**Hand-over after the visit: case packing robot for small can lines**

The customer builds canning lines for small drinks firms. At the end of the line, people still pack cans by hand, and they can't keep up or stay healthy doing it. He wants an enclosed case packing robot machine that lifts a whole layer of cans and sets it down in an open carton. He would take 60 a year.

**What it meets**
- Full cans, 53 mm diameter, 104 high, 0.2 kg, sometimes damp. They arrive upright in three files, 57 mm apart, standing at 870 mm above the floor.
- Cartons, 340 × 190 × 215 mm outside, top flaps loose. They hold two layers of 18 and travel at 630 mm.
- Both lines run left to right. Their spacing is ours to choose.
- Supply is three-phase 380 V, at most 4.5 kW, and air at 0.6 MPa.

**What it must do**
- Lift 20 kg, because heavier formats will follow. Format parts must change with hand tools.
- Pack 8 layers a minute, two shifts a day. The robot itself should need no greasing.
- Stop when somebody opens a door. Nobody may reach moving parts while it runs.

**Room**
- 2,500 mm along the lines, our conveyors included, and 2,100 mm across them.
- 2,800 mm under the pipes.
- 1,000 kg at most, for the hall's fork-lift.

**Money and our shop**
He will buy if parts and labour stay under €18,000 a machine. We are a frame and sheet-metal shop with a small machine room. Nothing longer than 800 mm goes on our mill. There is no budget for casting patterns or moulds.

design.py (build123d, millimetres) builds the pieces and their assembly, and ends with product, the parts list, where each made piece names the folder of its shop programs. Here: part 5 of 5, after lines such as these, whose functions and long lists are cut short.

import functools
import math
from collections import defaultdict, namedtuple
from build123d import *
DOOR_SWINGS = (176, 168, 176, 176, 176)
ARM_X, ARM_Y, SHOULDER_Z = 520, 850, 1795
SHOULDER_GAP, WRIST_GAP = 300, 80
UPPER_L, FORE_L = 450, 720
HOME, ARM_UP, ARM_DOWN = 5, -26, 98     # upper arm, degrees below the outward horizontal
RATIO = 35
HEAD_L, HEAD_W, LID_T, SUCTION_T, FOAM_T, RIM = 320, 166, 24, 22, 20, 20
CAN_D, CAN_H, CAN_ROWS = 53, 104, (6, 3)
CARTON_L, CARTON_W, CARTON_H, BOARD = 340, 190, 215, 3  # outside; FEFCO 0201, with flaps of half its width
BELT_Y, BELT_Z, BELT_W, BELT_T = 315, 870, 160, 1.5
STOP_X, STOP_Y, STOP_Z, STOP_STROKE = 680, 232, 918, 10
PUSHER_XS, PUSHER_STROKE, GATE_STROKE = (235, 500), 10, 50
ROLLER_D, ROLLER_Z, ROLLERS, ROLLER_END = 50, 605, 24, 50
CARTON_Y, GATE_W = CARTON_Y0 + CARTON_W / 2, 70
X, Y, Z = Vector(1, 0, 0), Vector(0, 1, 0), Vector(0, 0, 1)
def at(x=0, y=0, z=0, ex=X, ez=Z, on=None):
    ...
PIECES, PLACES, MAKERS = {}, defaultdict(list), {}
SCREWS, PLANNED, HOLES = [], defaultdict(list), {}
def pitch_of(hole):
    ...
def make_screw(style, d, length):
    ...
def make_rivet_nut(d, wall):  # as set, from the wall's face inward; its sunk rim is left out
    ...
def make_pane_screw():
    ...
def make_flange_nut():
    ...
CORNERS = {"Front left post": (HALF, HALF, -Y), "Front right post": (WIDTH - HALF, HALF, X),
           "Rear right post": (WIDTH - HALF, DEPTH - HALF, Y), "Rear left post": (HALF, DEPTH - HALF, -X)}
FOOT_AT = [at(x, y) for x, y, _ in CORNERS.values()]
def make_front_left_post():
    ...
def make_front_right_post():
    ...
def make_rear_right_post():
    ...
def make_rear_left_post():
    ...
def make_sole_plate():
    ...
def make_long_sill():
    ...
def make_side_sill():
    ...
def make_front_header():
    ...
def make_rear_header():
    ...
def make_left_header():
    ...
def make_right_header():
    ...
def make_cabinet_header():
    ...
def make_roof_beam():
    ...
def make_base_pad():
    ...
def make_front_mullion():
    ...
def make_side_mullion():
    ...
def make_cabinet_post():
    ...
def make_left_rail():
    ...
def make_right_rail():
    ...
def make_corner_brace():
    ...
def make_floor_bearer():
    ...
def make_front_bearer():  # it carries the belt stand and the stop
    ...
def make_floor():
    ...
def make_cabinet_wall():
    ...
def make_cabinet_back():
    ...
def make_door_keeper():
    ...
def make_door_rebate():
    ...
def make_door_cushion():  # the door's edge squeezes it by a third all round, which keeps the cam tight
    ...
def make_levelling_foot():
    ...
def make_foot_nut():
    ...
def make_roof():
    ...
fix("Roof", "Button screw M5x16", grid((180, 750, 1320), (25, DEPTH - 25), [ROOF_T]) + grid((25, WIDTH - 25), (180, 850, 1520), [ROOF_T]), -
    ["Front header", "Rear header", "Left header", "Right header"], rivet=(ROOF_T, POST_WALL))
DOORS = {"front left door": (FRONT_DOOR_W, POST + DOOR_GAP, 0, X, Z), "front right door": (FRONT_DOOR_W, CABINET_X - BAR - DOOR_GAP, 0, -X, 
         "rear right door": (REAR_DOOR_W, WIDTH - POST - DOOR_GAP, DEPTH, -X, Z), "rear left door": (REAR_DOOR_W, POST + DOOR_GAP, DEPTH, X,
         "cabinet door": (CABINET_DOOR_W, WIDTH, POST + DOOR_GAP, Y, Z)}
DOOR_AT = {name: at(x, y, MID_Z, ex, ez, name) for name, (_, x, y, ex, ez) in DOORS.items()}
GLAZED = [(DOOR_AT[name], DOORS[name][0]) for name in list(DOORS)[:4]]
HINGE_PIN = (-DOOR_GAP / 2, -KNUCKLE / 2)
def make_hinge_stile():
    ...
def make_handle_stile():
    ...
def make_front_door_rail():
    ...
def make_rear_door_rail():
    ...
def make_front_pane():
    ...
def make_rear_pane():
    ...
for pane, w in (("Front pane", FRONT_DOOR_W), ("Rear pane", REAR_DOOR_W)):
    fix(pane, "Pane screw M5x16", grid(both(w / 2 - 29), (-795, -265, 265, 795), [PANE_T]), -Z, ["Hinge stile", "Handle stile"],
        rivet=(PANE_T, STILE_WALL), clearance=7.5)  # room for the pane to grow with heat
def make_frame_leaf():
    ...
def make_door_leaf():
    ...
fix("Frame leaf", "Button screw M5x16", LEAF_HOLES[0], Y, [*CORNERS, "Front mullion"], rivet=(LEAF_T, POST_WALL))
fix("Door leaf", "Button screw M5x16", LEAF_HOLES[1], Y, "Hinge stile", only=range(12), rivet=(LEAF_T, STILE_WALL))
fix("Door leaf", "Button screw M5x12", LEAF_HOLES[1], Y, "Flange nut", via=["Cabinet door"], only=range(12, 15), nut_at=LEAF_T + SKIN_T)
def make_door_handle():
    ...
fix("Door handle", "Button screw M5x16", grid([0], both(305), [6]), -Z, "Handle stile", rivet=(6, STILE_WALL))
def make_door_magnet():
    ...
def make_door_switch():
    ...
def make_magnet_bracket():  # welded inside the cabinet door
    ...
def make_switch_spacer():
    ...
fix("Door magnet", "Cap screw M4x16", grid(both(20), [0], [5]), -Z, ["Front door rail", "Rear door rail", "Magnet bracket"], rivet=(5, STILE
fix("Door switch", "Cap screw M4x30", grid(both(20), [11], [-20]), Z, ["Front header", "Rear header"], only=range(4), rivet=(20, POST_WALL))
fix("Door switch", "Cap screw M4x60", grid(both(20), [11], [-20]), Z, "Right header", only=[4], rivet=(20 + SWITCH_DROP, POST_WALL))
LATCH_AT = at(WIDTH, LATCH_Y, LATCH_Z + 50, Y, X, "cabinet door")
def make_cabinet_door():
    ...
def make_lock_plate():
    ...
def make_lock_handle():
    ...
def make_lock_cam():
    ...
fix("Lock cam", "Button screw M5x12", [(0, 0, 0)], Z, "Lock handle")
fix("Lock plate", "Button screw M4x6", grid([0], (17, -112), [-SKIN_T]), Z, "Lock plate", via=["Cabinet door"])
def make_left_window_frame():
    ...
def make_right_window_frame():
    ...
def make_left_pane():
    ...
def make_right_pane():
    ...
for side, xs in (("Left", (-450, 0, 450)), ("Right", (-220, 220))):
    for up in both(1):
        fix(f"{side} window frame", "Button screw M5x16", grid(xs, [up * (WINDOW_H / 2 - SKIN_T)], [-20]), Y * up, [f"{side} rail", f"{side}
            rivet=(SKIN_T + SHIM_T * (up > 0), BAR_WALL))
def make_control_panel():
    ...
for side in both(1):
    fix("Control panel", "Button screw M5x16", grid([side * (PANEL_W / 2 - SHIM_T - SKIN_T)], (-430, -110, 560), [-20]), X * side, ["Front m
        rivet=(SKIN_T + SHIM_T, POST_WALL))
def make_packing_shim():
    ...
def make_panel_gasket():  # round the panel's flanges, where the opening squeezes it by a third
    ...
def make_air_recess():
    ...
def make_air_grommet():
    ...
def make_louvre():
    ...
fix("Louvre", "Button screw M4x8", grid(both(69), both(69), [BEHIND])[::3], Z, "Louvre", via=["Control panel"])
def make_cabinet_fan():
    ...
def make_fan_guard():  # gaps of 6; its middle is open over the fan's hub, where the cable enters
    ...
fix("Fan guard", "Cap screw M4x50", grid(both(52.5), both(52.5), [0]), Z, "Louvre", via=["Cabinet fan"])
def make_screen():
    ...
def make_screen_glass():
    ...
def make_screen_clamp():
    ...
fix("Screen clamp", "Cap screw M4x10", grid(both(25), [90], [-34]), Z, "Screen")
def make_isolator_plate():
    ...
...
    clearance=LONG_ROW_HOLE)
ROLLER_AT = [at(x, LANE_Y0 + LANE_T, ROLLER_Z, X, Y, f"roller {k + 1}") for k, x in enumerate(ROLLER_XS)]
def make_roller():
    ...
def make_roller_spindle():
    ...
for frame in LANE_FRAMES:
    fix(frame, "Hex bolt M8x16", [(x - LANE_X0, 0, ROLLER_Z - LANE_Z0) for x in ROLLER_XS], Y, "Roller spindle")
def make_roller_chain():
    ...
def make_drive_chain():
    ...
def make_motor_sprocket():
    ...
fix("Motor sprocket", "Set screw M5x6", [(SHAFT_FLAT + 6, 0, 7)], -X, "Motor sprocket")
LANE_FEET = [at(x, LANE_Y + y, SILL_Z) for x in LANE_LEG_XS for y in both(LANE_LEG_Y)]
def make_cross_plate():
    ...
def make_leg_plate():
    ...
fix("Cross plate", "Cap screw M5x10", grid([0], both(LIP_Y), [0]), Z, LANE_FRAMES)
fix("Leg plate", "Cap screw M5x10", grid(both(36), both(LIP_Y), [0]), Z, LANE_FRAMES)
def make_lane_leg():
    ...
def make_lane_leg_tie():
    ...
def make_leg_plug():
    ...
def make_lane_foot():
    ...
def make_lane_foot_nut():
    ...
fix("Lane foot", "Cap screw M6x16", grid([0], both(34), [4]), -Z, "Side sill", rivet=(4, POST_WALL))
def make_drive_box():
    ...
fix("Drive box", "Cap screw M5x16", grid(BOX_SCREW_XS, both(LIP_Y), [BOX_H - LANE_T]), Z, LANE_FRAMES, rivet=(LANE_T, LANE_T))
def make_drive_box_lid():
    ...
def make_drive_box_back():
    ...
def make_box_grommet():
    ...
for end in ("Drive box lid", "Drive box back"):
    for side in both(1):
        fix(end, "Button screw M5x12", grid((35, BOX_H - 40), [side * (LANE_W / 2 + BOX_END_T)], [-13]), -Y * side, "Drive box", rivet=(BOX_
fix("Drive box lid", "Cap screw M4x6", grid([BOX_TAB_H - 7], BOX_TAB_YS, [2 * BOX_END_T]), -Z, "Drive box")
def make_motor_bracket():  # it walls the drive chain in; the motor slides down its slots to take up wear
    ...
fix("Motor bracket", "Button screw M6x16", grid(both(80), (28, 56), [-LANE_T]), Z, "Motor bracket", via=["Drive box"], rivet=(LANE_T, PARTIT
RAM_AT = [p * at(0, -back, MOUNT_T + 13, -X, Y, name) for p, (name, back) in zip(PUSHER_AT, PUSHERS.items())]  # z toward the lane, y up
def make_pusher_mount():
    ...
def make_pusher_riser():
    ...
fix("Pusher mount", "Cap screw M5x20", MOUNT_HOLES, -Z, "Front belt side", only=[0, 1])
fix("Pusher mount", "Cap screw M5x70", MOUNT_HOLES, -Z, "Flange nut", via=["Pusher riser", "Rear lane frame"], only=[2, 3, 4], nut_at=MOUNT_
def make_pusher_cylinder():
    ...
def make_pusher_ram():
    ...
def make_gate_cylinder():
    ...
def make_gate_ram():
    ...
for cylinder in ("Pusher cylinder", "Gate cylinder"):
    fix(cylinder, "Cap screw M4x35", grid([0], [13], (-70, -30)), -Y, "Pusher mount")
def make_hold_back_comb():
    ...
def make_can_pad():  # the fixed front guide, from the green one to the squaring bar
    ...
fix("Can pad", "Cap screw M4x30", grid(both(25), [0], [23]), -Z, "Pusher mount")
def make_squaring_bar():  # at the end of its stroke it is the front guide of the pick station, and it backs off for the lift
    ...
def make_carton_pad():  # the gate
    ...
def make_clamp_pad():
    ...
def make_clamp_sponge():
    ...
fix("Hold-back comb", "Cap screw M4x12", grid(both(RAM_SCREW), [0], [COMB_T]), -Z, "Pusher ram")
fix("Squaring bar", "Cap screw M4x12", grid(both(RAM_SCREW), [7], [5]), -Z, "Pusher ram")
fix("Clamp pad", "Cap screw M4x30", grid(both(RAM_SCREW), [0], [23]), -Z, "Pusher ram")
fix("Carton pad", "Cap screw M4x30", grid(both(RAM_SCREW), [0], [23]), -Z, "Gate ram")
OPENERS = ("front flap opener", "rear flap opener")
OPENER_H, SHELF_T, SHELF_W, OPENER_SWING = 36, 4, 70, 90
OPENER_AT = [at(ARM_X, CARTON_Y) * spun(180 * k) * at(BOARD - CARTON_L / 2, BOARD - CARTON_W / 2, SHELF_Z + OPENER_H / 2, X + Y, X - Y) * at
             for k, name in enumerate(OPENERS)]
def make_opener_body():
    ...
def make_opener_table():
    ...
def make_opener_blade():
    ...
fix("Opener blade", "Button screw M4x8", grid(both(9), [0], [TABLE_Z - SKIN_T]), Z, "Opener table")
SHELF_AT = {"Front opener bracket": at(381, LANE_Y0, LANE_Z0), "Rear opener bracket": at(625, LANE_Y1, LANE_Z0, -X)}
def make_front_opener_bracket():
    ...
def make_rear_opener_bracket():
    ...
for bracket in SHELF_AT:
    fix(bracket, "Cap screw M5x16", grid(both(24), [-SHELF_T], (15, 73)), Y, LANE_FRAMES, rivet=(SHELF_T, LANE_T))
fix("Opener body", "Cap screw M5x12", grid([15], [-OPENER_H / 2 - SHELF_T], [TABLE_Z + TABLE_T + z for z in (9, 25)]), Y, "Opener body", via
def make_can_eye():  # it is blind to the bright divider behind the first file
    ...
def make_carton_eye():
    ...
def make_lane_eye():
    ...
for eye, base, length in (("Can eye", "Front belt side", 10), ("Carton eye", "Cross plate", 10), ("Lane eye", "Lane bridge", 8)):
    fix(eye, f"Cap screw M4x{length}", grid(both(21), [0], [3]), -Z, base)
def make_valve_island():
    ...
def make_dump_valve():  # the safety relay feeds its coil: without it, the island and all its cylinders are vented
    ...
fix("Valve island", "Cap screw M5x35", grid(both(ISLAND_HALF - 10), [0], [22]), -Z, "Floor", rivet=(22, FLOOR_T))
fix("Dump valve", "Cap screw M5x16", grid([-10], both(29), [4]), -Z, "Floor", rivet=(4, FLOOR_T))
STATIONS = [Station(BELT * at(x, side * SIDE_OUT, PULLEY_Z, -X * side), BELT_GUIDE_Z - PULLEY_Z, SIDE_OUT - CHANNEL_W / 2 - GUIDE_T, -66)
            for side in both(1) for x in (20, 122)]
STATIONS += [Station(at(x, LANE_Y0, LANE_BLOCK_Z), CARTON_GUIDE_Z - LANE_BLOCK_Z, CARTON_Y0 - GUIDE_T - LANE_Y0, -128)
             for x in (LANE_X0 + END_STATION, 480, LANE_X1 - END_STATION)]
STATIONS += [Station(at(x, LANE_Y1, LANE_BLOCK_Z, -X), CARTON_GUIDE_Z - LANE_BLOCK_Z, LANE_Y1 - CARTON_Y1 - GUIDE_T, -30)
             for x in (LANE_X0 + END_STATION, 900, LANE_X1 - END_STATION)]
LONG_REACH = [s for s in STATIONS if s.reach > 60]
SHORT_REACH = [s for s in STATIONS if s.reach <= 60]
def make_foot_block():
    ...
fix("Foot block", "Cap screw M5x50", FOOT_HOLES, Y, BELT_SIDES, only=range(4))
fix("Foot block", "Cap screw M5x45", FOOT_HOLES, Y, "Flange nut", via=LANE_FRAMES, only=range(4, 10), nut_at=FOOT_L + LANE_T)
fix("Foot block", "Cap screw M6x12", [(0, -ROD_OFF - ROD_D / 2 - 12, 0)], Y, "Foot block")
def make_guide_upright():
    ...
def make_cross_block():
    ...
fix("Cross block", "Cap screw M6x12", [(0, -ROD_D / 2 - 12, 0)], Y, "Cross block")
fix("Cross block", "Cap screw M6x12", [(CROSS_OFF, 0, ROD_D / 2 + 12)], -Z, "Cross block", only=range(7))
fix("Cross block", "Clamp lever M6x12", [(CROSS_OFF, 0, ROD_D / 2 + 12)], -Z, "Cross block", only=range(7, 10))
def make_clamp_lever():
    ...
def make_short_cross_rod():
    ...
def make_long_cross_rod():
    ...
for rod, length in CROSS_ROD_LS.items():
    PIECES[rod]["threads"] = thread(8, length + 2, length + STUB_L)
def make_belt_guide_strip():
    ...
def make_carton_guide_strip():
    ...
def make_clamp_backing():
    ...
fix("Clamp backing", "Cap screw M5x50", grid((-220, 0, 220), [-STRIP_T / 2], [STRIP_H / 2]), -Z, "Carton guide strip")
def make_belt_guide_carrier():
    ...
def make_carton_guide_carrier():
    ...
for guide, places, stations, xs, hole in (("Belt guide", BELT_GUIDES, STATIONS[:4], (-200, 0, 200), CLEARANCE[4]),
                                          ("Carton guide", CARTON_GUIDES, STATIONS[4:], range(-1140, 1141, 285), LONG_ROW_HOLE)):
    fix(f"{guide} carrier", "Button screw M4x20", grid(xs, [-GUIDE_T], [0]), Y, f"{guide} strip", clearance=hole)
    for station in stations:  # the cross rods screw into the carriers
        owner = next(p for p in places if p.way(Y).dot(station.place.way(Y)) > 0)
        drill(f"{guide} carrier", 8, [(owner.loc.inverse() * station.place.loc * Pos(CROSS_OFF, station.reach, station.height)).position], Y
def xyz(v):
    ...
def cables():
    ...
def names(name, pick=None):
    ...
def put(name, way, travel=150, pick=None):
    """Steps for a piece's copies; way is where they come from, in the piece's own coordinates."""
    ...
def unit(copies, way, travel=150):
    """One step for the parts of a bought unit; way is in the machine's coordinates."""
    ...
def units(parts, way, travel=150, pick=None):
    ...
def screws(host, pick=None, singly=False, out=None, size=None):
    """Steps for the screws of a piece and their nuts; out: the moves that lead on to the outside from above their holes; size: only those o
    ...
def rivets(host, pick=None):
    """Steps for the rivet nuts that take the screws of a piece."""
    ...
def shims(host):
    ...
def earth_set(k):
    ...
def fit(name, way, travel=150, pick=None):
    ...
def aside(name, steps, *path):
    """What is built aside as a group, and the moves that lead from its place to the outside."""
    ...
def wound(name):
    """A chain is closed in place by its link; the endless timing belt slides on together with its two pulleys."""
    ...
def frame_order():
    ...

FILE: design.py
def door_order(k, body):
    door, kind = DOOR_AT[body], "Front" if k < 2 else "Rear"
    steps = put("Hinge stile", Z, pick=body) + put(f"{kind} door rail", -Y, pick=body) + put("Handle stile", -Y, pick=body)
    steps += fit(f"{kind} pane", Z, pick=body) + fit("Door handle", Z, pick=body) + fit("Door magnet", Z, pick=body)
    return aside(body, steps + hinge_order(k), door.way(-Y) * 200) + screws("Frame leaf", range(3 * k, 3 * k + 3))


def hinge_order(k):
    three = range(3 * k, 3 * k + 3)
    return rivets("Door leaf", three) + units(["Door leaf", "Frame leaf"], -Y, 40, three) + screws("Door leaf", three)


def forearm_order(k, body):
    steps = put("Forearm rung", Z, 700, body) + put("Forearm tube", X, 700, body) + put("Forearm eye", -X, 60, body) + put("Cross pin", Z, 50, body)
    steps += put("Pivot spacer", Y, 60, body)
    return [{"group": body, "steps": steps}]


def bearing_order(k):
    """Into an upper arm, the platform or the levelling plate."""
    kind, spacer, hubs = ("Wrist", "Wrist spacer", WRIST_HUBS) if HUBS[k] in WRIST_HUBS else ("Pivot", "Bearing spacer", ELBOW_HUBS)
    n = hubs.index(HUBS[k])
    rings = lambda i, way: unit([f"{kind} inner ring-{i}", f"{kind} outer ring-{i}"], way, 30)
    steps = put("Pivot snap ring", -Z, 30, [2 * k]) + put("Pivot snap ring", Z, 30, [2 * k + 1])
    return steps + rings(2 * n + 1, -X) + put(spacer, Z, 70, [n]) + rings(2 * n + 2, X)


def pin_order(k):
    pin = put("Pivot pin", -Z, 260, [k - 1]) if k else put("Elbow pin", -Z, 320)
    return pin + put("Pivot washer", Z, 40, [k]) + put("Pivot nut", Z, 40, [k])


def arm_order():
    steps = put("Arm base", Z)
    for k, side in enumerate(SIDES):
        steps += aside(f"{side} bracket", put("Drive bracket", -Y, pick=[k]) + put("Dowel", Z, 30, (5 + 2 * k, 6 + 2 * k)), -Z * 150)
    steps += put("Tie bar", -Y) + put("Buffer post", Z, 30)
    steps += screws("Arm base", size=10) + screws("Drive bracket") + units(["Buffer stud", "Arm buffer"], Z, 30)
    steps += units(["Reducer housing", "Reducer output", "Reducer input"], -Z, 80) + screws("Reducer housing")
    steps += units(["Servo stator", "Servo rotor"], -Z, 80) + screws("Servo stator") + screws("Reducer input", out=[Z * 70])
    for k, side in enumerate(SIDES):
        own = put("Upper arm", Z, pick=[k]) + put("Dowel", -Z, 30, [k]) + bearing_order(k)
        steps += aside(f"{side} upper arm", own, UPPER_AT[k].way(Z) * 40) + screws("Upper arm", [k])
    plate = put("Levelling plate", Z) + bearing_order(4)
    for k, side in enumerate(SIDES):
        steps += forearm_order(k, f"{side} forearm") + unit([f"@{side} forearm"], FORE_AT[k].way(X))
        steps += (aside("levelling plate", plate, -X * 80) + unit(names("Plate spacer"), -Z, 60) if k == 0 else []) + pin_order(k)
    steps += aside("platform", put("Platform", Y) + bearing_order(2) + bearing_order(3), -Z * 100) + pin_order(2) + pin_order(3)
    steps += fit("Tool flange", -Z) + fit("Platform horn", -Z)
    for k, rod in enumerate(("Upper rod", "Lower rod")):
        ends = (2 * k, 2 * k + 1)
        own = put(rod, X)
        for e, kind in zip(ends, ("Rod", "Fine rod")):
            own += aside(f"rod end {e + 1}", units([f"{kind} end", f"{kind} end ball"], X, pick=[k]) + put(f"{kind} nut", -Z, 30, [k]), ROD_END_AT[e].way(-X) * 30)
        steps += aside(rod.lower(), own, Z * 60 if k == 0 else -X * 60)
    steps += unit(names("Anchor spacer") + names("Ball spacer", [0]), Z, 40) + unit(names("Ball spacer", (1, 2)), Z, 40)
    steps += screws("Rod end ball") + screws("Fine rod end ball")
    head = put("Suction plate", Z) + put("Suction foam", -Z) + put("Chamber seal", Z) + fit("Vacuum lid", Z) + put("Port seal", Z) + fit("Ejector", Z)
    adapter = put("Head adapter", Z) + put("Dowel", Z, 30, (3, 4))
    steps += put("Dowel", -Z, 30, [2]) + put("Tool stem", -Z, 40) + aside("adapter", adapter, -Z * 60) + screws("Head adapter", size=8)
    steps += aside("suction head", head, -Z * 60) + screws("Head adapter", size=6)
    steps += fit("Junction block", Z, 50) + fit("Line clip", Z, 30) + [{"put": names("Cable tie"), "in_place": "tied"}]
    return aside("arm", steps, -Z * 80, -Y * 1700) + put("Base washer", -Z, 30) + screws("Arm base", singly=True, size=12)


def pusher_order(k, tool):
    """A cylinder gets its tool aside, and comes down onto its mount."""
    kind, pick = ("Gate", [0]) if k == 4 else ("Pusher", [k])
    body = RAM_AT[k].body
    own = units([f"{kind} cylinder", f"{kind} ram"], Y, 60, pick) + fit(tool, Z, 30, body) + put("Clamp sponge", Z, 30, body)
    return aside(body, own, Z * 150) + screws(f"{kind} cylinder", pick)


def opener_order(k, bracket):
    own = put(bracket, Z) + units(["Opener body", "Opener table"], Y, 60, [k]) + screws("Opener body", [k]) + fit("Opener blade", -Z, 30, [k])
    return aside(OPENERS[k], own, SHELF_AT[bracket].way(-Y) * 15, Z * 400) + screws(bracket)


def upright_order(stations):
    return put("Foot block", -Y, 40, stations) + put("Guide upright", Z, 260, stations) + screws("Foot block", stations)


def guide_order(guide, stations):
    steps = []
    for k in range(2):
        own = stations[k * len(stations) // 2:(k + 1) * len(stations) // 2]
        rods = [f"{kind} cross rod-{group.index(STATIONS[s]) + 1}" for s in own for kind, group in (("Long", LONG_REACH), ("Short", SHORT_REACH)) if STATIONS[s] in group]
        rail = put(f"{guide} strip", Y, pick=[k]) + fit(f"{guide} carrier", -Y, pick=[k]) + unit(rods, STATIONS[own[0]].place.way(-Y), 20) + put("Cross block", -Y, 200, own)
        steps += aside(f"{guide.lower()} {k + 1}", rail, Z * 150)
    return steps + screws("Cross block", stations)


def belt_order():
    stand = put("Left stand foot", Z) + put("Left stand leg", X) + put("Stand rail", X) + put("Right stand leg", X) + put("Right stand foot", -Z)
    stand += unit(names("Stand tie", (0, 1)), -X) + unit(names("Stand tie", (2, 3)), X)
    bed = put("Slider bed", Z) + fit("Front belt side", -Y) + fit("Rear belt side", Y) + put("Nip bar", -Z) + put("Tail pulley", -X) + put("Drive pulley", X)
    bed += unit(names("Belt"), -Y, 260)
    for k, (cheek, copy) in enumerate((("Tail cheek", 0), ("Tail cheek", 1), ("Front cheek", 0), ("Rear cheek", 0))):
        outward, own = PLACES[cheek][copy].way(Z), put(cheek, Z, pick=[copy])
        if cheek == "Rear cheek":
            own += units(["Gear motor", "Gear motor shaft"], -Z, 60, [0]) + screws("Gear motor", [0])
        bed += unit([f"Pulley inner ring-{k + 1}", f"Pulley outer ring-{k + 1}"], outward, 50) + aside(f"cheek {k + 1}", own, outward * 220) + screws(cheek, [copy])
    bed += screws("Nip bar") + fit("Cheek tie", -Z)
    for k, jack in enumerate(JACK_AT):
        screw = next(s.name for s in SCREWS if s.host == "Jack block" and s.d == 6 and s.copy == k)
        bed += put("Jack block", Z, 40, [k]) + screws("Jack block", [k], size=5) + aside(f"jack screw {k + 1}", unit([screw], X) + put("Jack nut", -Z, 60, [k]), X * 60)
    bed += put("Timing pulley", Z, 40) + screws("Timing pulley") + wound("Timing belt") + put("Guard spacer", Z) + fit("Belt guard", Z)
    steps = aside("belt stand", stand) + fit("Stand cover", Z, 260) + put("Cover grommet", Z, 20) + fit("Stand back", -Z)
    steps += rivets("Left leg strap") + rivets("Right leg strap") + put("Left leg strap", Z) + put("Right leg strap", Z) + aside("belt bed", bed, Z * 300)
    steps += screws("Left leg strap") + screws("Right leg strap") + fit("Slotted back plate", Z) + fit("Can eye", Z)
    steps += fit("Pusher mount", Z, 100, (0, 1)) + fit("Can pad", Z) + upright_order([0, 1, 2, 3]) + guide_order("Belt guide", [0, 1, 2, 3])
    lanes = put("Divider foot", Z) + put("Lane divider", Y) + put("Lane bridge", Z)
    steps += put("Grid spacer", Z) + aside("lane grid", lanes, Z * 200) + screws("Lane bridge") + screws("Divider foot") + fit("Lane eye", Z)
    steps += pusher_order(0, "Hold-back comb") + pusher_order(1, "Squaring bar")
    steps = aside("belt conveyor", steps, Z * 70, -X * 1100) + screws("Left stand foot") + screws("Right stand foot", singly=True)
    stop = aside("stop stand", put("Stop foot", Z) + put("Stop post", X) + put("Stop arm", Z) + put("Stop arm cap", -Z)) + fit("Stop bracket", Z)
    stop += units(["Stop cylinder", "Stop piston"], -Z) + screws("Stop cylinder") + fit("Stop plate", -Z)
    return steps + aside("product stop", stop, Z * 30, -Y * 500) + screws("Stop foot")

def lane_order():
    steps = put("Front lane frame", Z) + rivets("Front opener bracket") + upright_order([4, 5, 6]) + units(["Roller spindle", "Roller"], Z, 80) + screws("Front lane frame")
    rear = put("Rear lane frame", Z) + rivets("Rear opener bracket") + upright_order([7, 8, 9]) + put("Pusher riser", Z) + fit("Pusher mount", Z, 100, (2, 3, 4))
    steps += wound("Roller chain") + fit("Chain guard", Z, 200) + aside("rear lane frame", rear, Y * 150) + screws("Rear lane frame")
    steps += fit("Cross plate", -Z) + fit("Carton eye", Z) + rivets("Drive box")
    for k in range(2):
        pair = (2 * k, 2 * k + 1)
        legs = put("Leg plate", Z, pick=[k]) + put("Lane leg", -X, pick=pair) + put("Lane leg tie", -Z, pick=[k]) + put("Leg plug", -Z, pick=pair)
        steps += aside(f"lane legs {k + 1}", legs, -Z * 60) + screws("Leg plate", [k])
    for k in range(len(LANE_FEET)):
        steps += aside(f"lane foot {k + 1}", put("Lane foot", Z, pick=[k]) + put("Lane foot nut", -Z, 60, [k]), -Z * 60)
    drive = put("Motor bracket", Z) + rivets("Motor bracket") + units(["Gear motor", "Gear motor shaft"], -Z, 60, [1]) + screws("Gear motor", [1]) + fit("Motor sprocket", Z, 40)
    box = put("Drive box", Z) + aside("roller drive", drive, -X * 300) + screws("Motor bracket")
    steps += aside("drive box", box, -Z * 60) + screws("Drive box") + wound("Drive chain") + fit("Drive box lid", Z)
    steps += fit("Drive box back", Z, 40) + put("Box grommet", Z, 20)
    steps += guide_order("Carton guide", [4, 5, 6, 7, 8, 9]) + fit("Clamp backing", Z)
    steps += pusher_order(2, "Clamp pad") + pusher_order(3, "Clamp pad") + pusher_order(4, "Carton pad")
    steps += [step for k, bracket in enumerate(SHELF_AT) for step in opener_order(k, bracket)]
    return aside("roller conveyor", steps, Z * 20, X * 2300) + screws("Lane foot")

def controls_order():
    plate = put("Backplate", Z) + fit("Top hat rail", Z)
    for name in CLIPPED:
        plate += put(name, Z)
    for name in (*SCREWED, "Wire duct", "Riser duct"):
        plate += fit(name, Z, 200)
    panel = aside("panel with recess", put("Control panel", Z) + put("Air recess", Z) + put("Earth tab", Z, pick=[0])) + earth_set(1)
    panel += put("Panel gasket", Z, 30) + shims("Control panel") + put("Air grommet", Z, 20) + fit("Louvre", Z) + put("Cabinet fan", -Z) + fit("Fan guard", -Z)
    panel += units(["Screen", "Screen glass"], Z) + fit("Screen clamp", -Z) + units(["Isolator plate", "Isolator knob"], Z) + fit("Isolator switch", -Z)
    for k, cap in enumerate(("Start button", "Reset button", "Halt button", "Emergency stop", "Power lamp")):
        panel += unit([f"Button bezel-{k + 1}", f"{cap}-1"], -Y, 40)
    panel += put("Contact block", -Z, 40) + unit([c for n, p in PIECES.items() if p.get("bought") == AIR_SET for c in names(n)], -Y) + screws("Air unit")
    panel += fit("Air branch", -Y) + unit(names("Pressure switch") + names("Pressure display") + names("Pressure key"), -Y) + screws("Pressure switch")
    steps = earth_set(0) + fit("Cable entry", Z, 40) + fit("Braking resistor", Z, 40)
    steps += put("Backplate spacer", Z, 500) + aside("switchgear", plate, X * 500) + screws("Backplate")
    return steps + aside("control panel", panel, -Y * 200) + screws("Control panel", out=[Y * 125, X * 500])


def order():
    steps = aside("frame", frame_order())
    for k in range(len(FOOT_AT)):
        steps += aside(f"foot {k + 1}", put("Levelling foot", Z, pick=[k]) + put("Foot nut", -Z, 90, [k]), -Z * 80)
    for host in ("Frame leaf", "Door switch", "Left window frame", "Right window frame", "Control panel", "Roof", "Left stand foot", "Right stand foot", "Stop foot", "Lane foot"):
        steps += rivets(host)
    steps += put("Door cushion", Z) + fit("Valve island", Z) + fit("Dump valve", Z) + arm_order() + lane_order() + belt_order() + controls_order()
    for side, out in (("Left", -X), ("Right", X)):
        steps += aside(f"{side.lower()} window", put(f"{side} window frame", Z) + put(f"{side} pane", -Z) + shims(f"{side} window frame"), out * 60)
        steps += screws(f"{side} window frame", out=[out * -150, Z * 1100])
    steps += put("Switch spacer", -Z, 40) + put("Door switch", -Y, 120) + screws("Door switch", singly=True)
    for k, body in enumerate(list(DOORS)[:4]):
        steps += door_order(k, body)
    door = put("Cabinet door", Z) + put("Earth tab", Z, pick=[1]) + put("Magnet bracket", Z) + fit("Door magnet", Z, pick=[4]) + earth_set(2)
    door += units(["Lock plate", "Lock handle"], Z, 60) + screws("Lock plate") + hinge_order(4)
    steps += put("Earth clip", Z, 40, [0]) + aside("cabinet door", door + put("Earth clip", Z, 40, [1]), X * 100) + screws("Frame leaf", range(12, 15))
    steps += [{"put": names("Lock cam"), "path": [xyz(-X * 85), xyz(Z * 1100)]}] + screws("Lock cam", out=[-X * 70, Z * 1100])
    return steps + aside("roof", put("Roof", Z) + units(["Tower stem", "Tower lens", "Tower cap"], Z) + screws("Tower stem"), Z * 60) + screws("Roof")


def joined(how, first, others):
    """Joins between the copies of a piece and those copies of the others that they touch."""
    def boxes(name):
        return [(f"{name}-{k + 1}", p.body or "frame", (p.loc * MAKERS[name]()).bounding_box()) for k, p in enumerate(PLACES[name])]

    touch = lambda a, b: all(lo < hi + 0.1 for lo, hi in zip((*a.min, *b.min), (*b.max, *a.max)))
    return [[a, b, how] for a, body, box in boxes(first) for other in others for b, on, near in boxes(other) if body == on and touch(box, near)]


def joins():
    headers, sills = ["Front header", "Rear header", "Left header", "Right header"], ["Long sill", "Side sill"]
    welds = {"Sole plate": CORNERS, "Long sill": CORNERS, "Side sill": CORNERS, **{h: CORNERS for h in headers},
             "Cabinet header": headers[:2], "Roof beam": ["Left header", "Cabinet header"], "Base pad": ["Roof beam"], "Floor bearer": ["Side sill"],
             "Front bearer": ["Side sill"], "Earth tab": ["Control panel", "Cabinet door"], "Magnet bracket": ["Cabinet door"],
             "Floor": ["Floor bearer", "Front bearer", *sills], "Front mullion": ["Long sill", "Front header"], "Side mullion": ["Side sill", "Right header"],
             "Cabinet post": ["Floor", "Cabinet header"], "Left rail": CORNERS, "Right rail": ["Side mullion", "Rear right post"],
             "Corner brace": [*CORNERS, *headers], "Door keeper": ["Side mullion", "Front right post"],
             "Door rebate": ["Side sill", "Right header"], "Cabinet wall": ["Front mullion", "Cabinet post", "Cabinet header", "Floor"],
             "Cabinet back": ["Cabinet post", "Side mullion", "Floor"], "Front door rail": ["Hinge stile", "Handle stile"], "Rear door rail": ["Hinge stile", "Handle stile"],
             "Air recess": ["Control panel"], "Lane divider": ["Lane bridge", "Divider foot"],
             **{f"{side} stand leg": [f"{side} stand foot", "Stand rail", "Stand tie"] for side in ("Left", "Right")},
             "Stop post": ["Stop foot", "Stop arm"], "Stop arm cap": ["Stop arm"],
             "Lane leg": ["Leg plate", "Lane leg tie", "Leg plug"]}
    pairs = [("weld", piece, others) for piece, others in welds.items()]
    pairs += [("glue", "Forearm tube", ["Forearm eye", "Forearm rung"]), ("glue", "Suction foam", ["Suction plate"]), ("press", "Cross pin", ["Forearm eye"]),
              ("glue", "Left pane", ["Left window frame"]), ("glue", "Right pane", ["Right window frame"]),
              ("press", "Pivot outer ring", ["Upper arm", "Levelling plate"]), ("press", "Wrist outer ring", ["Platform"]), ("glue", "Pivot spacer", ["Forearm eye"]),
              ("glue", "Panel gasket", ["Control panel"]), ("glue", "Clamp sponge", ["Clamp pad"]), ("glue", "Arm buffer", ["Buffer stud"]),
              ("glue", "Earth clip", ["Front right post", "Cabinet door"]), ("glue", "Door cushion", ["Door keeper", "Door rebate"]), ("tie", "Cable tie", ["Forearm tube"]),
              ("press", "Pulley inner ring", ["Tail pulley", "Drive pulley"]),
              ("press", "Dowel", ["Upper arm", "Tool flange", "Head adapter", "Drive bracket"]), ("clamp", "Reducer input", ["Servo rotor"]), ("snap", "Top hat rail", CLIPPED)]
    return [join for how, piece, others in pairs for join in joined(how, piece, others)]


def hinge(name, on, place, moves=None, axis=Z, **more):
    return {"name": name, "type": "hinge", "on": on, "moves": moves or name, "at": xyz(place.point(0, 0, 0)), "axis": xyz(place.way(axis)), **more}


def slide(name, place, stroke):
    return {"name": name, "type": "slide", "on": "frame", "moves": name, "at": xyz(place.point(0, 0, 0)), "axis": xyz(place.way(Z)), "range": [0, stroke]}


def loop(first, second, place):
    return {"between": [first, second], "at": xyz(place.point(0, 0, 0)), "axis": [1, 0, 0]}


def joints():
    """The links clear one another at every pair of shoulder angles. The controller also keeps the tool within 1300 by 520, clear of the conveyors."""
    out = []
    for k, side in enumerate(SIDES):
        out += [hinge(f"J{k + 1}", "frame", SHOULDER_AT[k], f"{side} upper arm", range=[ARM_UP - HOME, ARM_DOWN - HOME]),
                hinge(f"{side} rotor", "frame", SHOULDER_AT[k]), hinge(f"{side} elbow", f"{side} upper arm", PIVOT_AT[k], f"{side} forearm")]
    out += [hinge("wrist", "front forearm", PIVOT_AT[2], "platform"), hinge("levelling plate", "front forearm", PIVOT_AT[0]),
            hinge("upper rod", "frame", ROD_END_AT[0]), hinge("lower rod", "levelling plate", ROD_END_AT[2]),
            hinge("belt motor", "frame", SHAFT_AT[0]), hinge("drive pulley", "frame", DRIVE_PULLEY_AT), hinge("tail pulley", "frame", TAIL_AT),
            hinge("roller motor", "frame", SHAFT_AT[1], axis=-Z), *(hinge(p.body, "frame", p) for p in ROLLER_AT),
            slide("product stop", STOP_AT, STOP_STROKE), *(slide(p.body, p, PUSHER_STROKE) for p in RAM_AT[:4]), slide("carton gate", RAM_AT[4], GATE_STROKE),
            *(hinge(p.body, "frame", p, axis=-Z, range=[0, OPENER_SWING]) for p in OPENER_AT)]
    for k, (name, door) in enumerate(list(DOOR_AT.items())[:4]):
        out.append(hinge(name, "frame", door * at(*HINGE_PIN), axis=-Z, range=[0, DOOR_SWINGS[k]], holds_by=[f"Door switch-{k + 1}", f"Door magnet-{k + 1}"]))
    return out + [hinge("lock handle", "cabinet door", LATCH_AT, range=[0, 90], holds_by=["Lock cam-1", "Door keeper-1"]),
                  hinge("cabinet door", "frame", DOOR_AT["cabinet door"] * at(*HINGE_PIN), axis=-Z, range=[0, DOOR_SWINGS[-1]], after={"lock handle": 90}, holds_by="hand")]


def reach(y, z):
    """The two shoulder angles that bring the face of the suction foam to y, z."""
    angles = {}
    for name, sign in (("J1", -1), ("J2", 1)):
        out = sign * (y - ARM_Y) + (WRIST_GAP - SHOULDER_GAP) / 2
        down = SHOULDER_Z - z - (WRIST.Y - TOOL_POINT.Z)
        far = math.hypot(out, down)
        angles[name] = round(math.degrees(math.atan2(down, out) - math.acos((UPPER_L ** 2 + far ** 2 - FORE_L ** 2) / (2 * UPPER_L * far))) - HOME, 1)
    return angles


FOAM_SQUEEZE, CARTON_FLOOR, CLEAR_Z, CARRY_Z = 0.3 * FOAM_T, 2 * BOARD, 1088, 1104  # the cans pass 12 over the back plate and 16 over the flap openers
PICK_Z, PLACE_Z = BELT_Z + CAN_H - FOAM_SQUEEZE, ROLLER_Z + ROLLER_D / 2 + CARTON_FLOOR + CAN_H - FOAM_SQUEEZE


def straight(start, end, legs, seconds):
    """Steps that lead the tool along a straight line between two (y, z) points, as the controller does."""
    start, end = Vector(start), Vector(end)
    shares = [(1 - math.cos(math.pi * k / legs)) / 2 for k in range(1, legs + 1)]
    return [{"move": reach(*tuple(start + (end - start) * s)[:2]), "seconds": round(seconds / legs, 3), "steady": True} for s in shares]


def show():
    """One layer goes from the belt into the carton. Every air actuator runs to the end of its stroke."""
    over_belt, pick, over_carton, place = (BELT_Y, CLEAR_Z), (BELT_Y, PICK_Z), (CARTON_Y, CARRY_Z), (CARTON_Y, PLACE_Z)
    return [{"move": {**reach(*over_belt), "belt motor": 660, "roller motor": 660, "carton gate": GATE_STROKE, "squaring pusher": PUSHER_STROKE}, "seconds": 1},
            {"move": {**dict.fromkeys(("hold-back", "carton clamp", "queue clamp"), PUSHER_STROKE), **dict.fromkeys(OPENERS, OPENER_SWING)}, "seconds": 0.3},
            *straight(over_belt, pick, 4, 0.4),
            {"move": {"product stop": STOP_STROKE, "squaring pusher": 0}, "seconds": 0.2},
            *straight(pick, over_belt, 4, 0.4),
            *straight(over_belt, over_carton, 12, 1.1),
            *straight(over_carton, place, 8, 0.7),
            {"move": {"product stop": 0, "squaring pusher": PUSHER_STROKE, "hold-back": 0}, "seconds": 0.2},
            *straight(place, over_carton, 8, 0.6),
            {"move": {**dict.fromkeys(OPENERS, 0), "carton clamp": 0, "carton gate": 0, "belt motor": 860}, "seconds": 0.3},
            {"move": {"J1": 0, "J2": 0, "belt motor": 1520, "roller motor": 1320}, "seconds": 1}]


def copies(name, shape):
    return [place.loc * shape for place in PLACES[name]]


if __name__ == "__main__":
    assembly = Compound(children=[
        *copies("Pane screw M5x16", make_pane_screw()),  # Pane screw M5x16
        *copies("Flange nut", make_flange_nut()),  # Flange nut
        *copies("Front left post", make_front_left_post()),  # Front left post
        *copies("Front right post", make_front_right_post()),  # Front right post
        *copies("Rear right post", make_rear_right_post()),  # Rear right post
        *copies("Rear left post", make_rear_left_post()),  # Rear left post
        *copies("Sole plate", make_sole_plate()),  # Sole plate
        *copies("Long sill", make_long_sill()),  # Long sill
        *copies("Side sill", make_side_sill()),  # Side sill
        *copies("Front header", make_front_header()),  # Front header
        *copies("Rear header", make_rear_header()),  # Rear header
        *copies("Left header", make_left_header()),  # Left header
        *copies("Right header", make_right_header()),  # Right header
        *copies("Cabinet header", make_cabinet_header()),  # Cabinet header
        *copies("Roof beam", make_roof_beam()),  # Roof beam
        *copies("Base pad", make_base_pad()),  # Base pad
        *copies("Front mullion", make_front_mullion()),  # Front mullion
        *copies("Side mullion", make_side_mullion()),  # Side mullion
        *copies("Cabinet post", make_cabinet_post()),  # Cabinet post
        *copies("Left rail", make_left_rail()),  # Left rail
        *copies("Right rail", make_right_rail()),  # Right rail
        *copies("Corner brace", make_corner_brace()),  # Corner brace
        *copies("Floor bearer", make_floor_bearer()),  # Floor bearer
        *copies("Front bearer", make_front_bearer()),  # Front bearer
        *copies("Floor", make_floor()),  # Floor
        *copies("Cabinet wall", make_cabinet_wall()),  # Cabinet wall
        *copies("Cabinet back", make_cabinet_back()),  # Cabinet back
        *copies("Door keeper", make_door_keeper()),  # Door keeper
        *copies("Door rebate", make_door_rebate()),  # Door rebate
        *copies("Door cushion", make_door_cushion()),  # Door cushion
        *copies("Levelling foot", make_levelling_foot()),  # Levelling foot
        *copies("Foot nut", make_foot_nut()),  # Foot nut
        *copies("Roof", make_roof()),  # Roof
        *copies("Hinge stile", make_hinge_stile()),  # Hinge stile
        *copies("Handle stile", make_handle_stile()),  # Handle stile
        *copies("Front door rail", make_front_door_rail()),  # Front door rail
        *copies("Rear door rail", make_rear_door_rail()),  # Rear door rail
        *copies("Front pane", make_front_pane()),  # Front pane
        *copies("Rear pane", make_rear_pane()),  # Rear pane
        *copies("Frame leaf", make_frame_leaf()),  # Frame leaf
        *copies("Door leaf", make_door_leaf()),  # Door leaf
        *copies("Door handle", make_door_handle()),  # Door handle
        *copies("Door magnet", make_door_magnet()),  # Door magnet
        *copies("Door switch", make_door_switch()),  # Door switch
        *copies("Magnet bracket", make_magnet_bracket()),  # Magnet bracket
        *copies("Switch spacer", make_switch_spacer()),  # Switch spacer
        *copies("Cabinet door", make_cabinet_door()),  # Cabinet door
        *copies("Lock plate", make_lock_plate()),  # Lock plate
        *copies("Lock handle", make_lock_handle()),  # Lock handle
        *copies("Lock cam", make_lock_cam()),  # Lock cam
        *copies("Left window frame", make_left_window_frame()),  # Left window frame
        *copies("Right window frame", make_right_window_frame()),  # Right window frame
        *copies("Left pane", make_left_pane()),  # Left pane
        *copies("Right pane", make_right_pane()),  # Right pane
        *copies("Control panel", make_control_panel()),  # Control panel
        *copies("Packing shim", make_packing_shim()),  # Packing shim
        *copies("Panel gasket", make_panel_gasket()),  # Panel gasket
        *copies("Air recess", make_air_recess()),  # Air recess
        *copies("Air grommet", make_air_grommet()),  # Air grommet
        *copies("Louvre", make_louvre()),  # Louvre
        *copies("Cabinet fan", make_cabinet_fan()),  # Cabinet fan
        *copies("Fan guard", make_fan_guard()),  # Fan guard
        *copies("Screen", make_screen()),  # Screen
        *copies("Screen glass", make_screen_glass()),  # Screen glass
        *copies("Screen clamp", make_screen_clamp()),  # Screen clamp
        *copies("Isolator plate", make_isolator_plate()),  # Isolator plate
        *copies("Isolator knob", make_isolator_knob()),  # Isolator knob
        *copies("Isolator switch", make_isolator_switch()),  # Isolator switch
        *copies("Button bezel", make_button_bezel()),  # Button bezel
        *copies("Start button", make_start_button()),  # Start button
        *copies("Reset button", make_reset_button()),  # Reset button
        *copies("Halt button", make_halt_button()),  # Halt button
        *copies("Emergency stop", make_emergency_stop()),  # Emergency stop
        *copies("Power lamp", make_power_lamp()),  # Power lamp
        *copies("Contact block", make_contact_block()),  # Contact block
        *copies("Tower stem", make_tower_stem()),  # Tower stem
        *copies("Tower lens", make_tower_lens()),  # Tower lens
        *copies("Tower cap", make_tower_cap()),  # Tower cap
        *copies("Air unit", make_air_unit()),  # Air unit
        *copies("Air unit cover", make_air_unit_cover()),  # Air unit cover
        *copies("Bowl latch", make_bowl_latch()),  # Bowl latch
        *copies("Regulator knob", make_regulator_knob()),  # Regulator knob
        *copies("Drain cock", make_drain_cock()),  # Drain cock
        *copies("Gauge", make_gauge()),  # Gauge
        *copies("Gauge dial", make_gauge_dial()),  # Gauge dial
        *copies("Slide valve", make_slide_valve()),  # Slide valve
        *copies("Inlet elbow", make_inlet_elbow()),  # Inlet elbow
        *copies("Air branch", make_air_branch()),  # Air branch
        *copies("Pressure switch", make_pressure_switch()),  # Pressure switch
        *copies("Pressure display", make_pressure_display()),  # Pressure display
        *copies("Pressure key", make_pressure_key()),  # Pressure key
        *copies("Backplate", make_backplate()),  # Backplate
        *copies("Backplate spacer", make_backplate_spacer()),  # Backplate spacer
        *copies("Top hat rail", make_top_hat_rail()),  # Top hat rail
        *copies("Wire duct", make_wire_duct()),  # Wire duct
        *copies("Riser duct", make_riser_duct()),  # Riser duct
        *copies("Main breaker", make_main_breaker()),  # Main breaker
        *copies("Control breaker", make_control_breaker()),  # Control breaker
        *copies("Conveyor breaker", make_conveyor_breaker()),  # Conveyor breaker
        *copies("Fuse module", make_fuse_module()),  # Fuse module
        *copies("Contactor", make_contactor()),  # Contactor
        *copies("Power supply", make_power_supply()),  # Power supply
        *copies("Safety relay", make_safety_relay()),  # Safety relay
        *copies("Motion controller", make_motion_controller()),  # Motion controller
        *copies("Input output module", make_input_output_module()),  # Input output module
        *copies("Brake relay", make_brake_relay()),  # Brake relay
        *copies("Terminal strip", make_terminal_strip()),  # Terminal strip
        *copies("Servo drive", make_servo_drive()),  # Servo drive
        *copies("Conveyor inverter", make_conveyor_inverter()),  # Conveyor inverter
        *copies("Mains filter", make_mains_filter()),  # Mains filter
        *copies("Braking resistor", make_braking_resistor()),  # Braking resistor
        *copies("Cable entry", make_cable_entry()),  # Cable entry
        *copies("Earth tab", make_earth_tab()),  # Earth tab
        *copies("Earth stud", make_earth_stud()),  # Earth stud
        *copies("Earth lock washer", make_earth_lock_washer()),  # Earth lock washer
        *copies("Earth lug", make_earth_lug()),  # Earth lug
        *copies("Earth clip", make_earth_clip()),  # Earth clip
        *copies("Earth nut", make_earth_nut()),  # Earth nut
        *copies("Arm base", make_arm_base()),  # Arm base
        *copies("Base washer", make_base_washer()),  # Base washer
        *copies("Drive bracket", make_drive_bracket()),  # Drive bracket
        *copies("Reducer housing", make_reducer_housing()),  # Reducer housing
        *copies("Reducer output", make_reducer_output()),  # Reducer output
        *copies("Reducer input", make_reducer_input()),  # Reducer input
        *copies("Servo stator", make_servo_stator()),  # Servo stator
        *copies("Servo rotor", make_servo_rotor()),  # Servo rotor
        *copies("Buffer post", make_buffer_post()),  # Buffer post
        *copies("Tie bar", make_tie_bar()),  # Tie bar
        *copies("Buffer stud", make_buffer_stud()),  # Buffer stud
        *copies("Arm buffer", make_arm_buffer()),  # Arm buffer
        *copies("Upper arm", make_upper_arm()),  # Upper arm
        *copies("Forearm eye", make_forearm_eye()),  # Forearm eye
        *copies("Forearm tube", make_forearm_tube()),  # Forearm tube
        *copies("Forearm rung", make_forearm_rung()),  # Forearm rung
        *copies("Cross pin", make_cross_pin()),  # Cross pin
        *copies("Pivot pin", make_pivot_pin()),  # Pivot pin
        *copies("Elbow pin", make_elbow_pin()),  # Elbow pin
        *copies("Pivot spacer", make_pivot_spacer()),  # Pivot spacer
        *copies("Bearing spacer", make_bearing_spacer()),  # Bearing spacer
        *copies("Wrist spacer", make_wrist_spacer()),  # Wrist spacer
        *copies("Plate spacer", make_plate_spacer()),  # Plate spacer
        *copies("Pivot snap ring", make_pivot_snap_ring()),  # Pivot snap ring
        *copies("Pivot inner ring", make_pivot_inner_ring()),  # Pivot inner ring
        *copies("Pivot outer ring", make_pivot_outer_ring()),  # Pivot outer ring
        *copies("Wrist inner ring", make_wrist_inner_ring()),  # Wrist inner ring
        *copies("Wrist outer ring", make_wrist_outer_ring()),  # Wrist outer ring
        *copies("Pivot washer", make_pivot_washer()),  # Pivot washer
        *copies("Pivot nut", make_pivot_nut()),  # Pivot nut
        *copies("Levelling plate", make_levelling_plate()),  # Levelling plate
        *copies("Platform horn", make_platform_horn()),  # Platform horn
        *copies("Upper rod", make_upper_rod()),  # Upper rod
        *copies("Lower rod", make_lower_rod()),  # Lower rod
        *copies("Rod end", make_rod_end()),  # Rod end
        *copies("Rod end ball", make_rod_end_ball()),  # Rod end ball
        *copies("Rod nut", make_rod_nut()),  # Rod nut
        *copies("Fine rod end", make_fine_rod_end()),  # Fine rod end
        *copies("Fine rod end ball", make_fine_rod_end_ball()),  # Fine rod end ball
        *copies("Fine rod nut", make_fine_rod_nut()),  # Fine rod nut
        *copies("Anchor spacer", make_anchor_spacer()),  # Anchor spacer
        *copies("Ball spacer", make_ball_spacer()),  # Ball spacer
        *copies("Platform", make_platform()),  # Platform
        *copies("Tool flange", make_tool_flange()),  # Tool flange
        *copies("Tool stem", make_tool_stem()),  # Tool stem
        *copies("Dowel", make_dowel()),  # Dowel
        *copies("Head adapter", make_head_adapter()),  # Head adapter
        *copies("Vacuum lid", make_vacuum_lid()),  # Vacuum lid
        *copies("Chamber seal", make_chamber_seal()),  # Chamber seal
        *copies("Suction plate", make_suction_plate()),  # Suction plate
        *copies("Suction foam", make_suction_foam()),  # Suction foam
        *copies("Ejector", make_ejector()),  # Ejector
        *copies("Port seal", make_port_seal()),  # Port seal
        *copies("Junction block", make_junction_block()),  # Junction block
        *copies("Line clip", make_line_clip()),  # Line clip
        *copies("Cable tie", make_cable_tie()),  # Cable tie
        *copies("Left stand leg", make_left_stand_leg()),  # Left stand leg
        *copies("Right stand leg", make_right_stand_leg()),  # Right stand leg
        *copies("Stand rail", make_stand_rail()),  # Stand rail
        *copies("Stand tie", make_stand_tie()),  # Stand tie
        *copies("Left stand foot", make_left_stand_foot()),  # Left stand foot
        *copies("Right stand foot", make_right_stand_foot()),  # Right stand foot
        *copies("Stand cover", make_stand_cover()),  # Stand cover
        *copies("Cover grommet", make_cover_grommet()),  # Cover grommet
        *copies("Stand back", make_stand_back()),  # Stand back
        *copies("Left leg strap", make_left_leg_strap()),  # Left leg strap
        *copies("Right leg strap", make_right_leg_strap()),  # Right leg strap
        *copies("Front belt side", make_front_belt_side()),  # Front belt side
        *copies("Rear belt side", make_rear_belt_side()),  # Rear belt side
        *copies("Slider bed", make_slider_bed()),  # Slider bed
        *copies("Tail pulley", make_tail_pulley()),  # Tail pulley
        *copies("Drive pulley", make_drive_pulley()),  # Drive pulley
        *copies("Pulley inner ring", make_pulley_inner_ring()),  # Pulley inner ring
        *copies("Pulley outer ring", make_pulley_outer_ring()),  # Pulley outer ring
        *copies("Tail cheek", make_tail_cheek()),  # Tail cheek
        *copies("Nip bar", make_nip_bar()),  # Nip bar
        *copies("Jack block", make_jack_block()),  # Jack block
        *copies("Jack nut", make_jack_nut()),  # Jack nut
        *copies("Front cheek", make_front_cheek()),  # Front cheek
        *copies("Rear cheek", make_rear_cheek()),  # Rear cheek
        *copies("Cheek tie", make_cheek_tie()),  # Cheek tie
        *copies("Belt", make_belt()),  # Belt
        *copies("Gear motor", make_gear_motor()),  # Gear motor
        *copies("Gear motor shaft", make_gear_motor_shaft()),  # Gear motor shaft
        *copies("Timing pulley", make_timing_pulley()),  # Timing pulley
        *copies("Timing belt", make_timing_belt()),  # Timing belt
        *copies("Belt guard", make_belt_guard()),  # Belt guard
        *copies("Guard spacer", make_guard_spacer()),  # Guard spacer
        *copies("Slotted back plate", make_slotted_back_plate()),  # Slotted back plate
        *copies("Lane divider", make_lane_divider()),  # Lane divider
        *copies("Lane bridge", make_lane_bridge()),  # Lane bridge
        *copies("Divider foot", make_divider_foot()),  # Divider foot
        *copies("Grid spacer", make_grid_spacer()),  # Grid spacer
        *copies("Stop foot", make_stop_foot()),  # Stop foot
        *copies("Stop post", make_stop_post()),  # Stop post
        *copies("Stop arm", make_stop_arm()),  # Stop arm
        *copies("Stop arm cap", make_stop_arm_cap()),  # Stop arm cap
        *copies("Stop bracket", make_stop_bracket()),  # Stop bracket
        *copies("Stop cylinder", make_stop_cylinder()),  # Stop cylinder
        *copies("Stop piston", make_stop_piston()),  # Stop piston
        *copies("Stop plate", make_stop_plate()),  # Stop plate
        *copies("Front lane frame", make_front_lane_frame()),  # Front lane frame
        *copies("Rear lane frame", make_rear_lane_frame()),  # Rear lane frame
        *copies("Chain guard", make_chain_guard()),  # Chain guard
        *copies("Roller", make_roller()),  # Roller
        *copies("Roller spindle", make_roller_spindle()),  # Roller spindle
        *copies("Roller chain", make_roller_chain()),  # Roller chain
        *copies("Drive chain", make_drive_chain()),  # Drive chain
        *copies("Motor sprocket", make_motor_sprocket()),  # Motor sprocket
        *copies("Cross plate", make_cross_plate()),  # Cross plate
        *copies("Leg plate", make_leg_plate()),  # Leg plate
        *copies("Lane leg", make_lane_leg()),  # Lane leg
        *copies("Lane leg tie", make_lane_leg_tie()),  # Lane leg tie
        *copies("Leg plug", make_leg_plug()),  # Leg plug
        *copies("Lane foot", make_lane_foot()),  # Lane foot
        *copies("Lane foot nut", make_lane_foot_nut()),  # Lane foot nut
        *copies("Drive box", make_drive_box()),  # Drive box
        *copies("Drive box lid", make_drive_box_lid()),  # Drive box lid
        *copies("Drive box back", make_drive_box_back()),  # Drive box back
        *copies("Box grommet", make_box_grommet()),  # Box grommet
        *copies("Motor bracket", make_motor_bracket()),  # Motor bracket
        *copies("Pusher mount", make_pusher_mount()),  # Pusher mount
        *copies("Pusher riser", make_pusher_riser()),  # Pusher riser
        *copies("Pusher cylinder", make_pusher_cylinder()),  # Pusher cylinder
        *copies("Pusher ram", make_pusher_ram()),  # Pusher ram
        *copies("Gate cylinder", make_gate_cylinder()),  # Gate cylinder
        *copies("Gate ram", make_gate_ram()),  # Gate ram
        *copies("Hold-back comb", make_hold_back_comb()),  # Hold-back comb
        *copies("Can pad", make_can_pad()),  # Can pad
        *copies("Squaring bar", make_squaring_bar()),  # Squaring bar
        *copies("Carton pad", make_carton_pad()),  # Carton pad
        *copies("Clamp pad", make_clamp_pad()),  # Clamp pad
        *copies("Clamp sponge", make_clamp_sponge()),  # Clamp sponge
        *copies("Opener body", make_opener_body()),  # Opener body
        *copies("Opener table", make_opener_table()),  # Opener table
        *copies("Opener blade", make_opener_blade()),  # Opener blade
        *copies("Front opener bracket", make_front_opener_bracket()),  # Front opener bracket
        *copies("Rear opener bracket", make_rear_opener_bracket()),  # Rear opener bracket
        *copies("Can eye", make_can_eye()),  # Can eye
        *copies("Carton eye", make_carton_eye()),  # Carton eye
        *copies("Lane eye", make_lane_eye()),  # Lane eye
        *copies("Valve island", make_valve_island()),  # Valve island
        *copies("Dump valve", make_dump_valve()),  # Dump valve
        *copies("Foot block", make_foot_block()),  # Foot block
        *copies("Guide upright", make_guide_upright()),  # Guide upright
        *copies("Cross block", make_cross_block()),  # Cross block
        *copies("Clamp lever M6x12", make_clamp_lever()),  # Clamp lever M6x12
        *copies("Short cross rod", make_short_cross_rod()),  # Short cross rod
        *copies("Long cross rod", make_long_cross_rod()),  # Long cross rod
        *copies("Belt guide strip", make_belt_guide_strip()),  # Belt guide strip
        *copies("Carton guide strip", make_carton_guide_strip()),  # Carton guide strip

        *copies("Clamp backing", make_clamp_backing()),  # Clamp backing
        *copies("Belt guide carrier", make_belt_guide_carrier()),  # Belt guide carrier
        *copies("Carton guide carrier", make_carton_guide_carrier()),  # Carton guide carrier
        *copies("Button screw M5x16", make_screw("Button screw", 5, 16)),  # Button screw M5x16
        *copies("Rivet nut M5 grip 3", make_rivet_nut(5, 3)),  # Rivet nut M5 grip 3
        *copies("Rivet nut M5 grip 2", make_rivet_nut(5, 2)),  # Rivet nut M5 grip 2
        *copies("Button screw M5x12", make_screw("Button screw", 5, 12)),  # Button screw M5x12
        *copies("Cap screw M4x16", make_screw("Cap screw", 4, 16)),  # Cap screw M4x16
        *copies("Rivet nut M4 grip 2", make_rivet_nut(4, 2)),  # Rivet nut M4 grip 2
        *copies("Cap screw M4x30", make_screw("Cap screw", 4, 30)),  # Cap screw M4x30
        *copies("Cap screw M4x60", make_screw("Cap screw", 4, 60)),  # Cap screw M4x60
        *copies("Rivet nut M4 grip 3", make_rivet_nut(4, 3)),  # Rivet nut M4 grip 3
        *copies("Button screw M4x6", make_screw("Button screw", 4, 6)),  # Button screw M4x6
        *copies("Button screw M4x8", make_screw("Button screw", 4, 8)),  # Button screw M4x8
        *copies("Cap screw M4x50", make_screw("Cap screw", 4, 50)),  # Cap screw M4x50
        *copies("Cap screw M4x10", make_screw("Cap screw", 4, 10)),  # Cap screw M4x10
        *copies("Cap screw M5x10", make_screw("Cap screw", 5, 10)),  # Cap screw M5x10
        *copies("Cap screw M4x8", make_screw("Cap screw", 4, 8)),  # Cap screw M4x8
        *copies("Cap screw M5x30", make_screw("Cap screw", 5, 30)),  # Cap screw M5x30
        *copies("Cap screw M5x12", make_screw("Cap screw", 5, 12)),  # Cap screw M5x12
        *copies("Cap screw M5x16", make_screw("Cap screw", 5, 16)),  # Cap screw M5x16
        *copies("Cap screw M5x20", make_screw("Cap screw", 5, 20)),  # Cap screw M5x20
        *copies("Rivet nut M5 grip 4", make_rivet_nut(5, 4)),  # Rivet nut M5 grip 4
        *copies("Hex bolt M12x40", make_screw("Hex bolt", 12, 40)),  # Hex bolt M12x40
        *copies("Cap screw M10x35", make_screw("Cap screw", 10, 35)),  # Cap screw M10x35
        *copies("Cap screw M6x16", make_screw("Cap screw", 6, 16)),  # Cap screw M6x16
        *copies("Cap screw M6x25", make_screw("Cap screw", 6, 25)),  # Cap screw M6x25
        *copies("Cap screw M8x30", make_screw("Cap screw", 8, 30)),  # Cap screw M8x30
        *copies("Cap screw M12x45", make_screw("Cap screw", 12, 45)),  # Cap screw M12x45
        *copies("Cap screw M8x35", make_screw("Cap screw", 8, 35)),  # Cap screw M8x35
        *copies("Cap screw M10x70", make_screw("Cap screw", 10, 70)),  # Cap screw M10x70
        *copies("Cap screw M10x30", make_screw("Cap screw", 10, 30)),  # Cap screw M10x30
        *copies("Cap screw M8x80", make_screw("Cap screw", 8, 80)),  # Cap screw M8x80
        *copies("Cap screw M6x20", make_screw("Cap screw", 6, 20)),  # Cap screw M6x20
        *copies("Cap screw M4x12", make_screw("Cap screw", 4, 12)),  # Cap screw M4x12
        *copies("Cap screw M4x35", make_screw("Cap screw", 4, 35)),  # Cap screw M4x35
        *copies("Cap screw M4x20", make_screw("Cap screw", 4, 20)),  # Cap screw M4x20
        *copies("Rivet nut M6 grip 3", make_rivet_nut(6, 3)),  # Rivet nut M6 grip 3
        *copies("Hex bolt M8x35", make_screw("Hex bolt", 8, 35)),  # Hex bolt M8x35
        *copies("Rivet nut M8 grip 3", make_rivet_nut(8, 3)),  # Rivet nut M8 grip 3
        *copies("Button screw M6x20", make_screw("Button screw", 6, 20)),  # Button screw M6x20
        *copies("Button screw M5x30", make_screw("Button screw", 5, 30)),  # Button screw M5x30
        *copies("Button screw M6x25", make_screw("Button screw", 6, 25)),  # Button screw M6x25
        *copies("Button screw M5x20", make_screw("Button screw", 5, 20)),  # Button screw M5x20
        *copies("Button screw M5x25", make_screw("Button screw", 5, 25)),  # Button screw M5x25
        *copies("Hex bolt M6x55", make_screw("Hex bolt", 6, 55)),  # Hex bolt M6x55
        *copies("Hex bolt M6x16", make_screw("Hex bolt", 6, 16)),  # Hex bolt M6x16
        *copies("Set screw M5x6", make_screw("Set screw", 5, 6)),  # Set screw M5x6
        *copies("Cap screw M5x45", make_screw("Cap screw", 5, 45)),  # Cap screw M5x45
        *copies("Hex bolt M8x30", make_screw("Hex bolt", 8, 30)),  # Hex bolt M8x30
        *copies("Hex bolt M8x16", make_screw("Hex bolt", 8, 16)),  # Hex bolt M8x16
        *copies("Cap screw M4x6", make_screw("Cap screw", 4, 6)),  # Cap screw M4x6
        *copies("Button screw M6x16", make_screw("Button screw", 6, 16)),  # Button screw M6x16
        *copies("Rivet nut M6 grip 4", make_rivet_nut(6, 4)),  # Rivet nut M6 grip 4
        *copies("Cap screw M5x70", make_screw("Cap screw", 5, 70)),  # Cap screw M5x70
        *copies("Cap screw M5x35", make_screw("Cap screw", 5, 35)),  # Cap screw M5x35
        *copies("Cap screw M5x50", make_screw("Cap screw", 5, 50)),  # Cap screw M5x50
        *copies("Cap screw M6x12", make_screw("Cap screw", 6, 12)),  # Cap screw M6x12
        *copies("Button screw M4x20", make_screw("Button screw", 4, 20)),  # Button screw M4x20
    ])

    bodies = defaultdict(list, frame=[])

    for name, places in PLACES.items():
        for k, place in enumerate(places):
            bodies[place.body or "frame"].append(f"{name}-{k + 1}")
        tapped = [{"male": False, "d": h.d, "pitch": pitch_of(h), "from": xyz(h.at), "to": xyz(h.at + h.way * h.depth)} for h in HOLES.get(name, ()) if h.kind == "tap"]
        if tapped:
            PIECES[name]["threads"] = PIECES[name].get("threads", []) + tapped

    product = {
        "name": "Two-axis case packer",
        "yearly": 60,
        "pieces": PIECES,
        "bodies": bodies,
        "joins": joins(),
        "joints": joints(),
        "loops": [loop("rear forearm", "platform", PIVOT_AT[3]), loop("upper rod", "levelling plate", ROD_END_AT[1]), loop("lower rod", "platform", ROD_END_AT[3])],
        "couples": [
            *({"follows": f"{side} rotor", "drive": f"J{k}", "ratio": RATIO, "between": [f"Reducer input-{k}", f"Reducer output-{k}"], "unit": True} for k, side in enumerate(SIDES, 1)),
            {"follows": "drive pulley", "drive": "belt motor", "between": ["Timing pulley-1", "Timing pulley-2"], "belt": "Timing belt-1"},
            {"follows": "tail pulley", "drive": "drive pulley", "between": ["Tail pulley-1", "Drive pulley-1"], "belt": "Belt-1"},
            {"follows": f"roller {ROLLERS}", "drive": "roller motor", "between": [f"Roller-{ROLLERS}", "Motor sprocket-1"], "belt": "Drive chain-1"},
            *({"follows": f"roller {k}", "drive": f"roller {k + 1}", "between": [f"Roller-{k}", f"Roller-{k + 1}"], "belt": f"Roller chain-{k}"} for k in range(ROLLERS - 1, 0, -1))],
        "stops": [{"joint": name, "at": 0, "between": [f"Door magnet-{k}", f"Door switch-{k}"] if k <= len(GLAZED) else ["Cabinet door-1", "Door cushion-1"]}
                  for k, name in enumerate(DOORS, 1)],
        "drives": [
            # 6.4 Nm x 35 x 0.9 gives 200 Nm; the drive limits the peak to twice that; 3000 rpm / 35 gives 514 degrees a second
            *({"joint": f"J{k}", "by": [f"Servo stator-{k}", f"Servo rotor-{k}"], "rated": 200, "peak": 400, "speed": 510, "brake": True} for k in (1, 2)),
            *({"joint": name, "by": [f"Gear motor-{k}", f"Gear motor shaft-{k}"], "rated": 9, "peak": 14, "speed": 660} for k, name in enumerate(("belt motor", "roller motor"), 1)),
            # at the island's 0.2 MPa: two pistons of 20 give 125 N, and 94 N on the rods' side; the stop's piston of 32 gives 160 and 120
            {"joint": "product stop", "by": ["Stop cylinder-1", "Stop piston-1"], "rated": 120, "peak": 160, "speed": 200},
            *({"joint": p.body, "by": by, "rated": 94, "peak": 125, "speed": 200}
              for p, by in zip(RAM_AT, [*map(list, zip(names("Pusher cylinder"), names("Pusher ram"))), ["Gate cylinder-1", "Gate ram-1"]])),
            *({"joint": name, "by": [f"Opener body-{k}", f"Opener table-{k}"], "rated": 0.3, "peak": 0.35, "speed": 450} for k, name in enumerate(OPENERS, 1))],
        "tools": [{"on": "Suction foam-1", "at": xyz(TOOL_POINT), "payload_kg": 20}],
        "cables": cables(),
        "order": order(),
        "show": show(),
        "carries": [{"on": ["Suction plate-1"], "newtons": 200}],
        "spec": {"size": [2500, None, None], "grams": 800000, "volts": 380, "watts": 4500,
                 "flows": [{"of": "air", "bar": 0.85, "in": xyz(TOOL_POINT + CANS[0] + Z * 2), "out": xyz(EJECTOR_AT.point(0, 0, 10)), "bore": 2}]},
    }
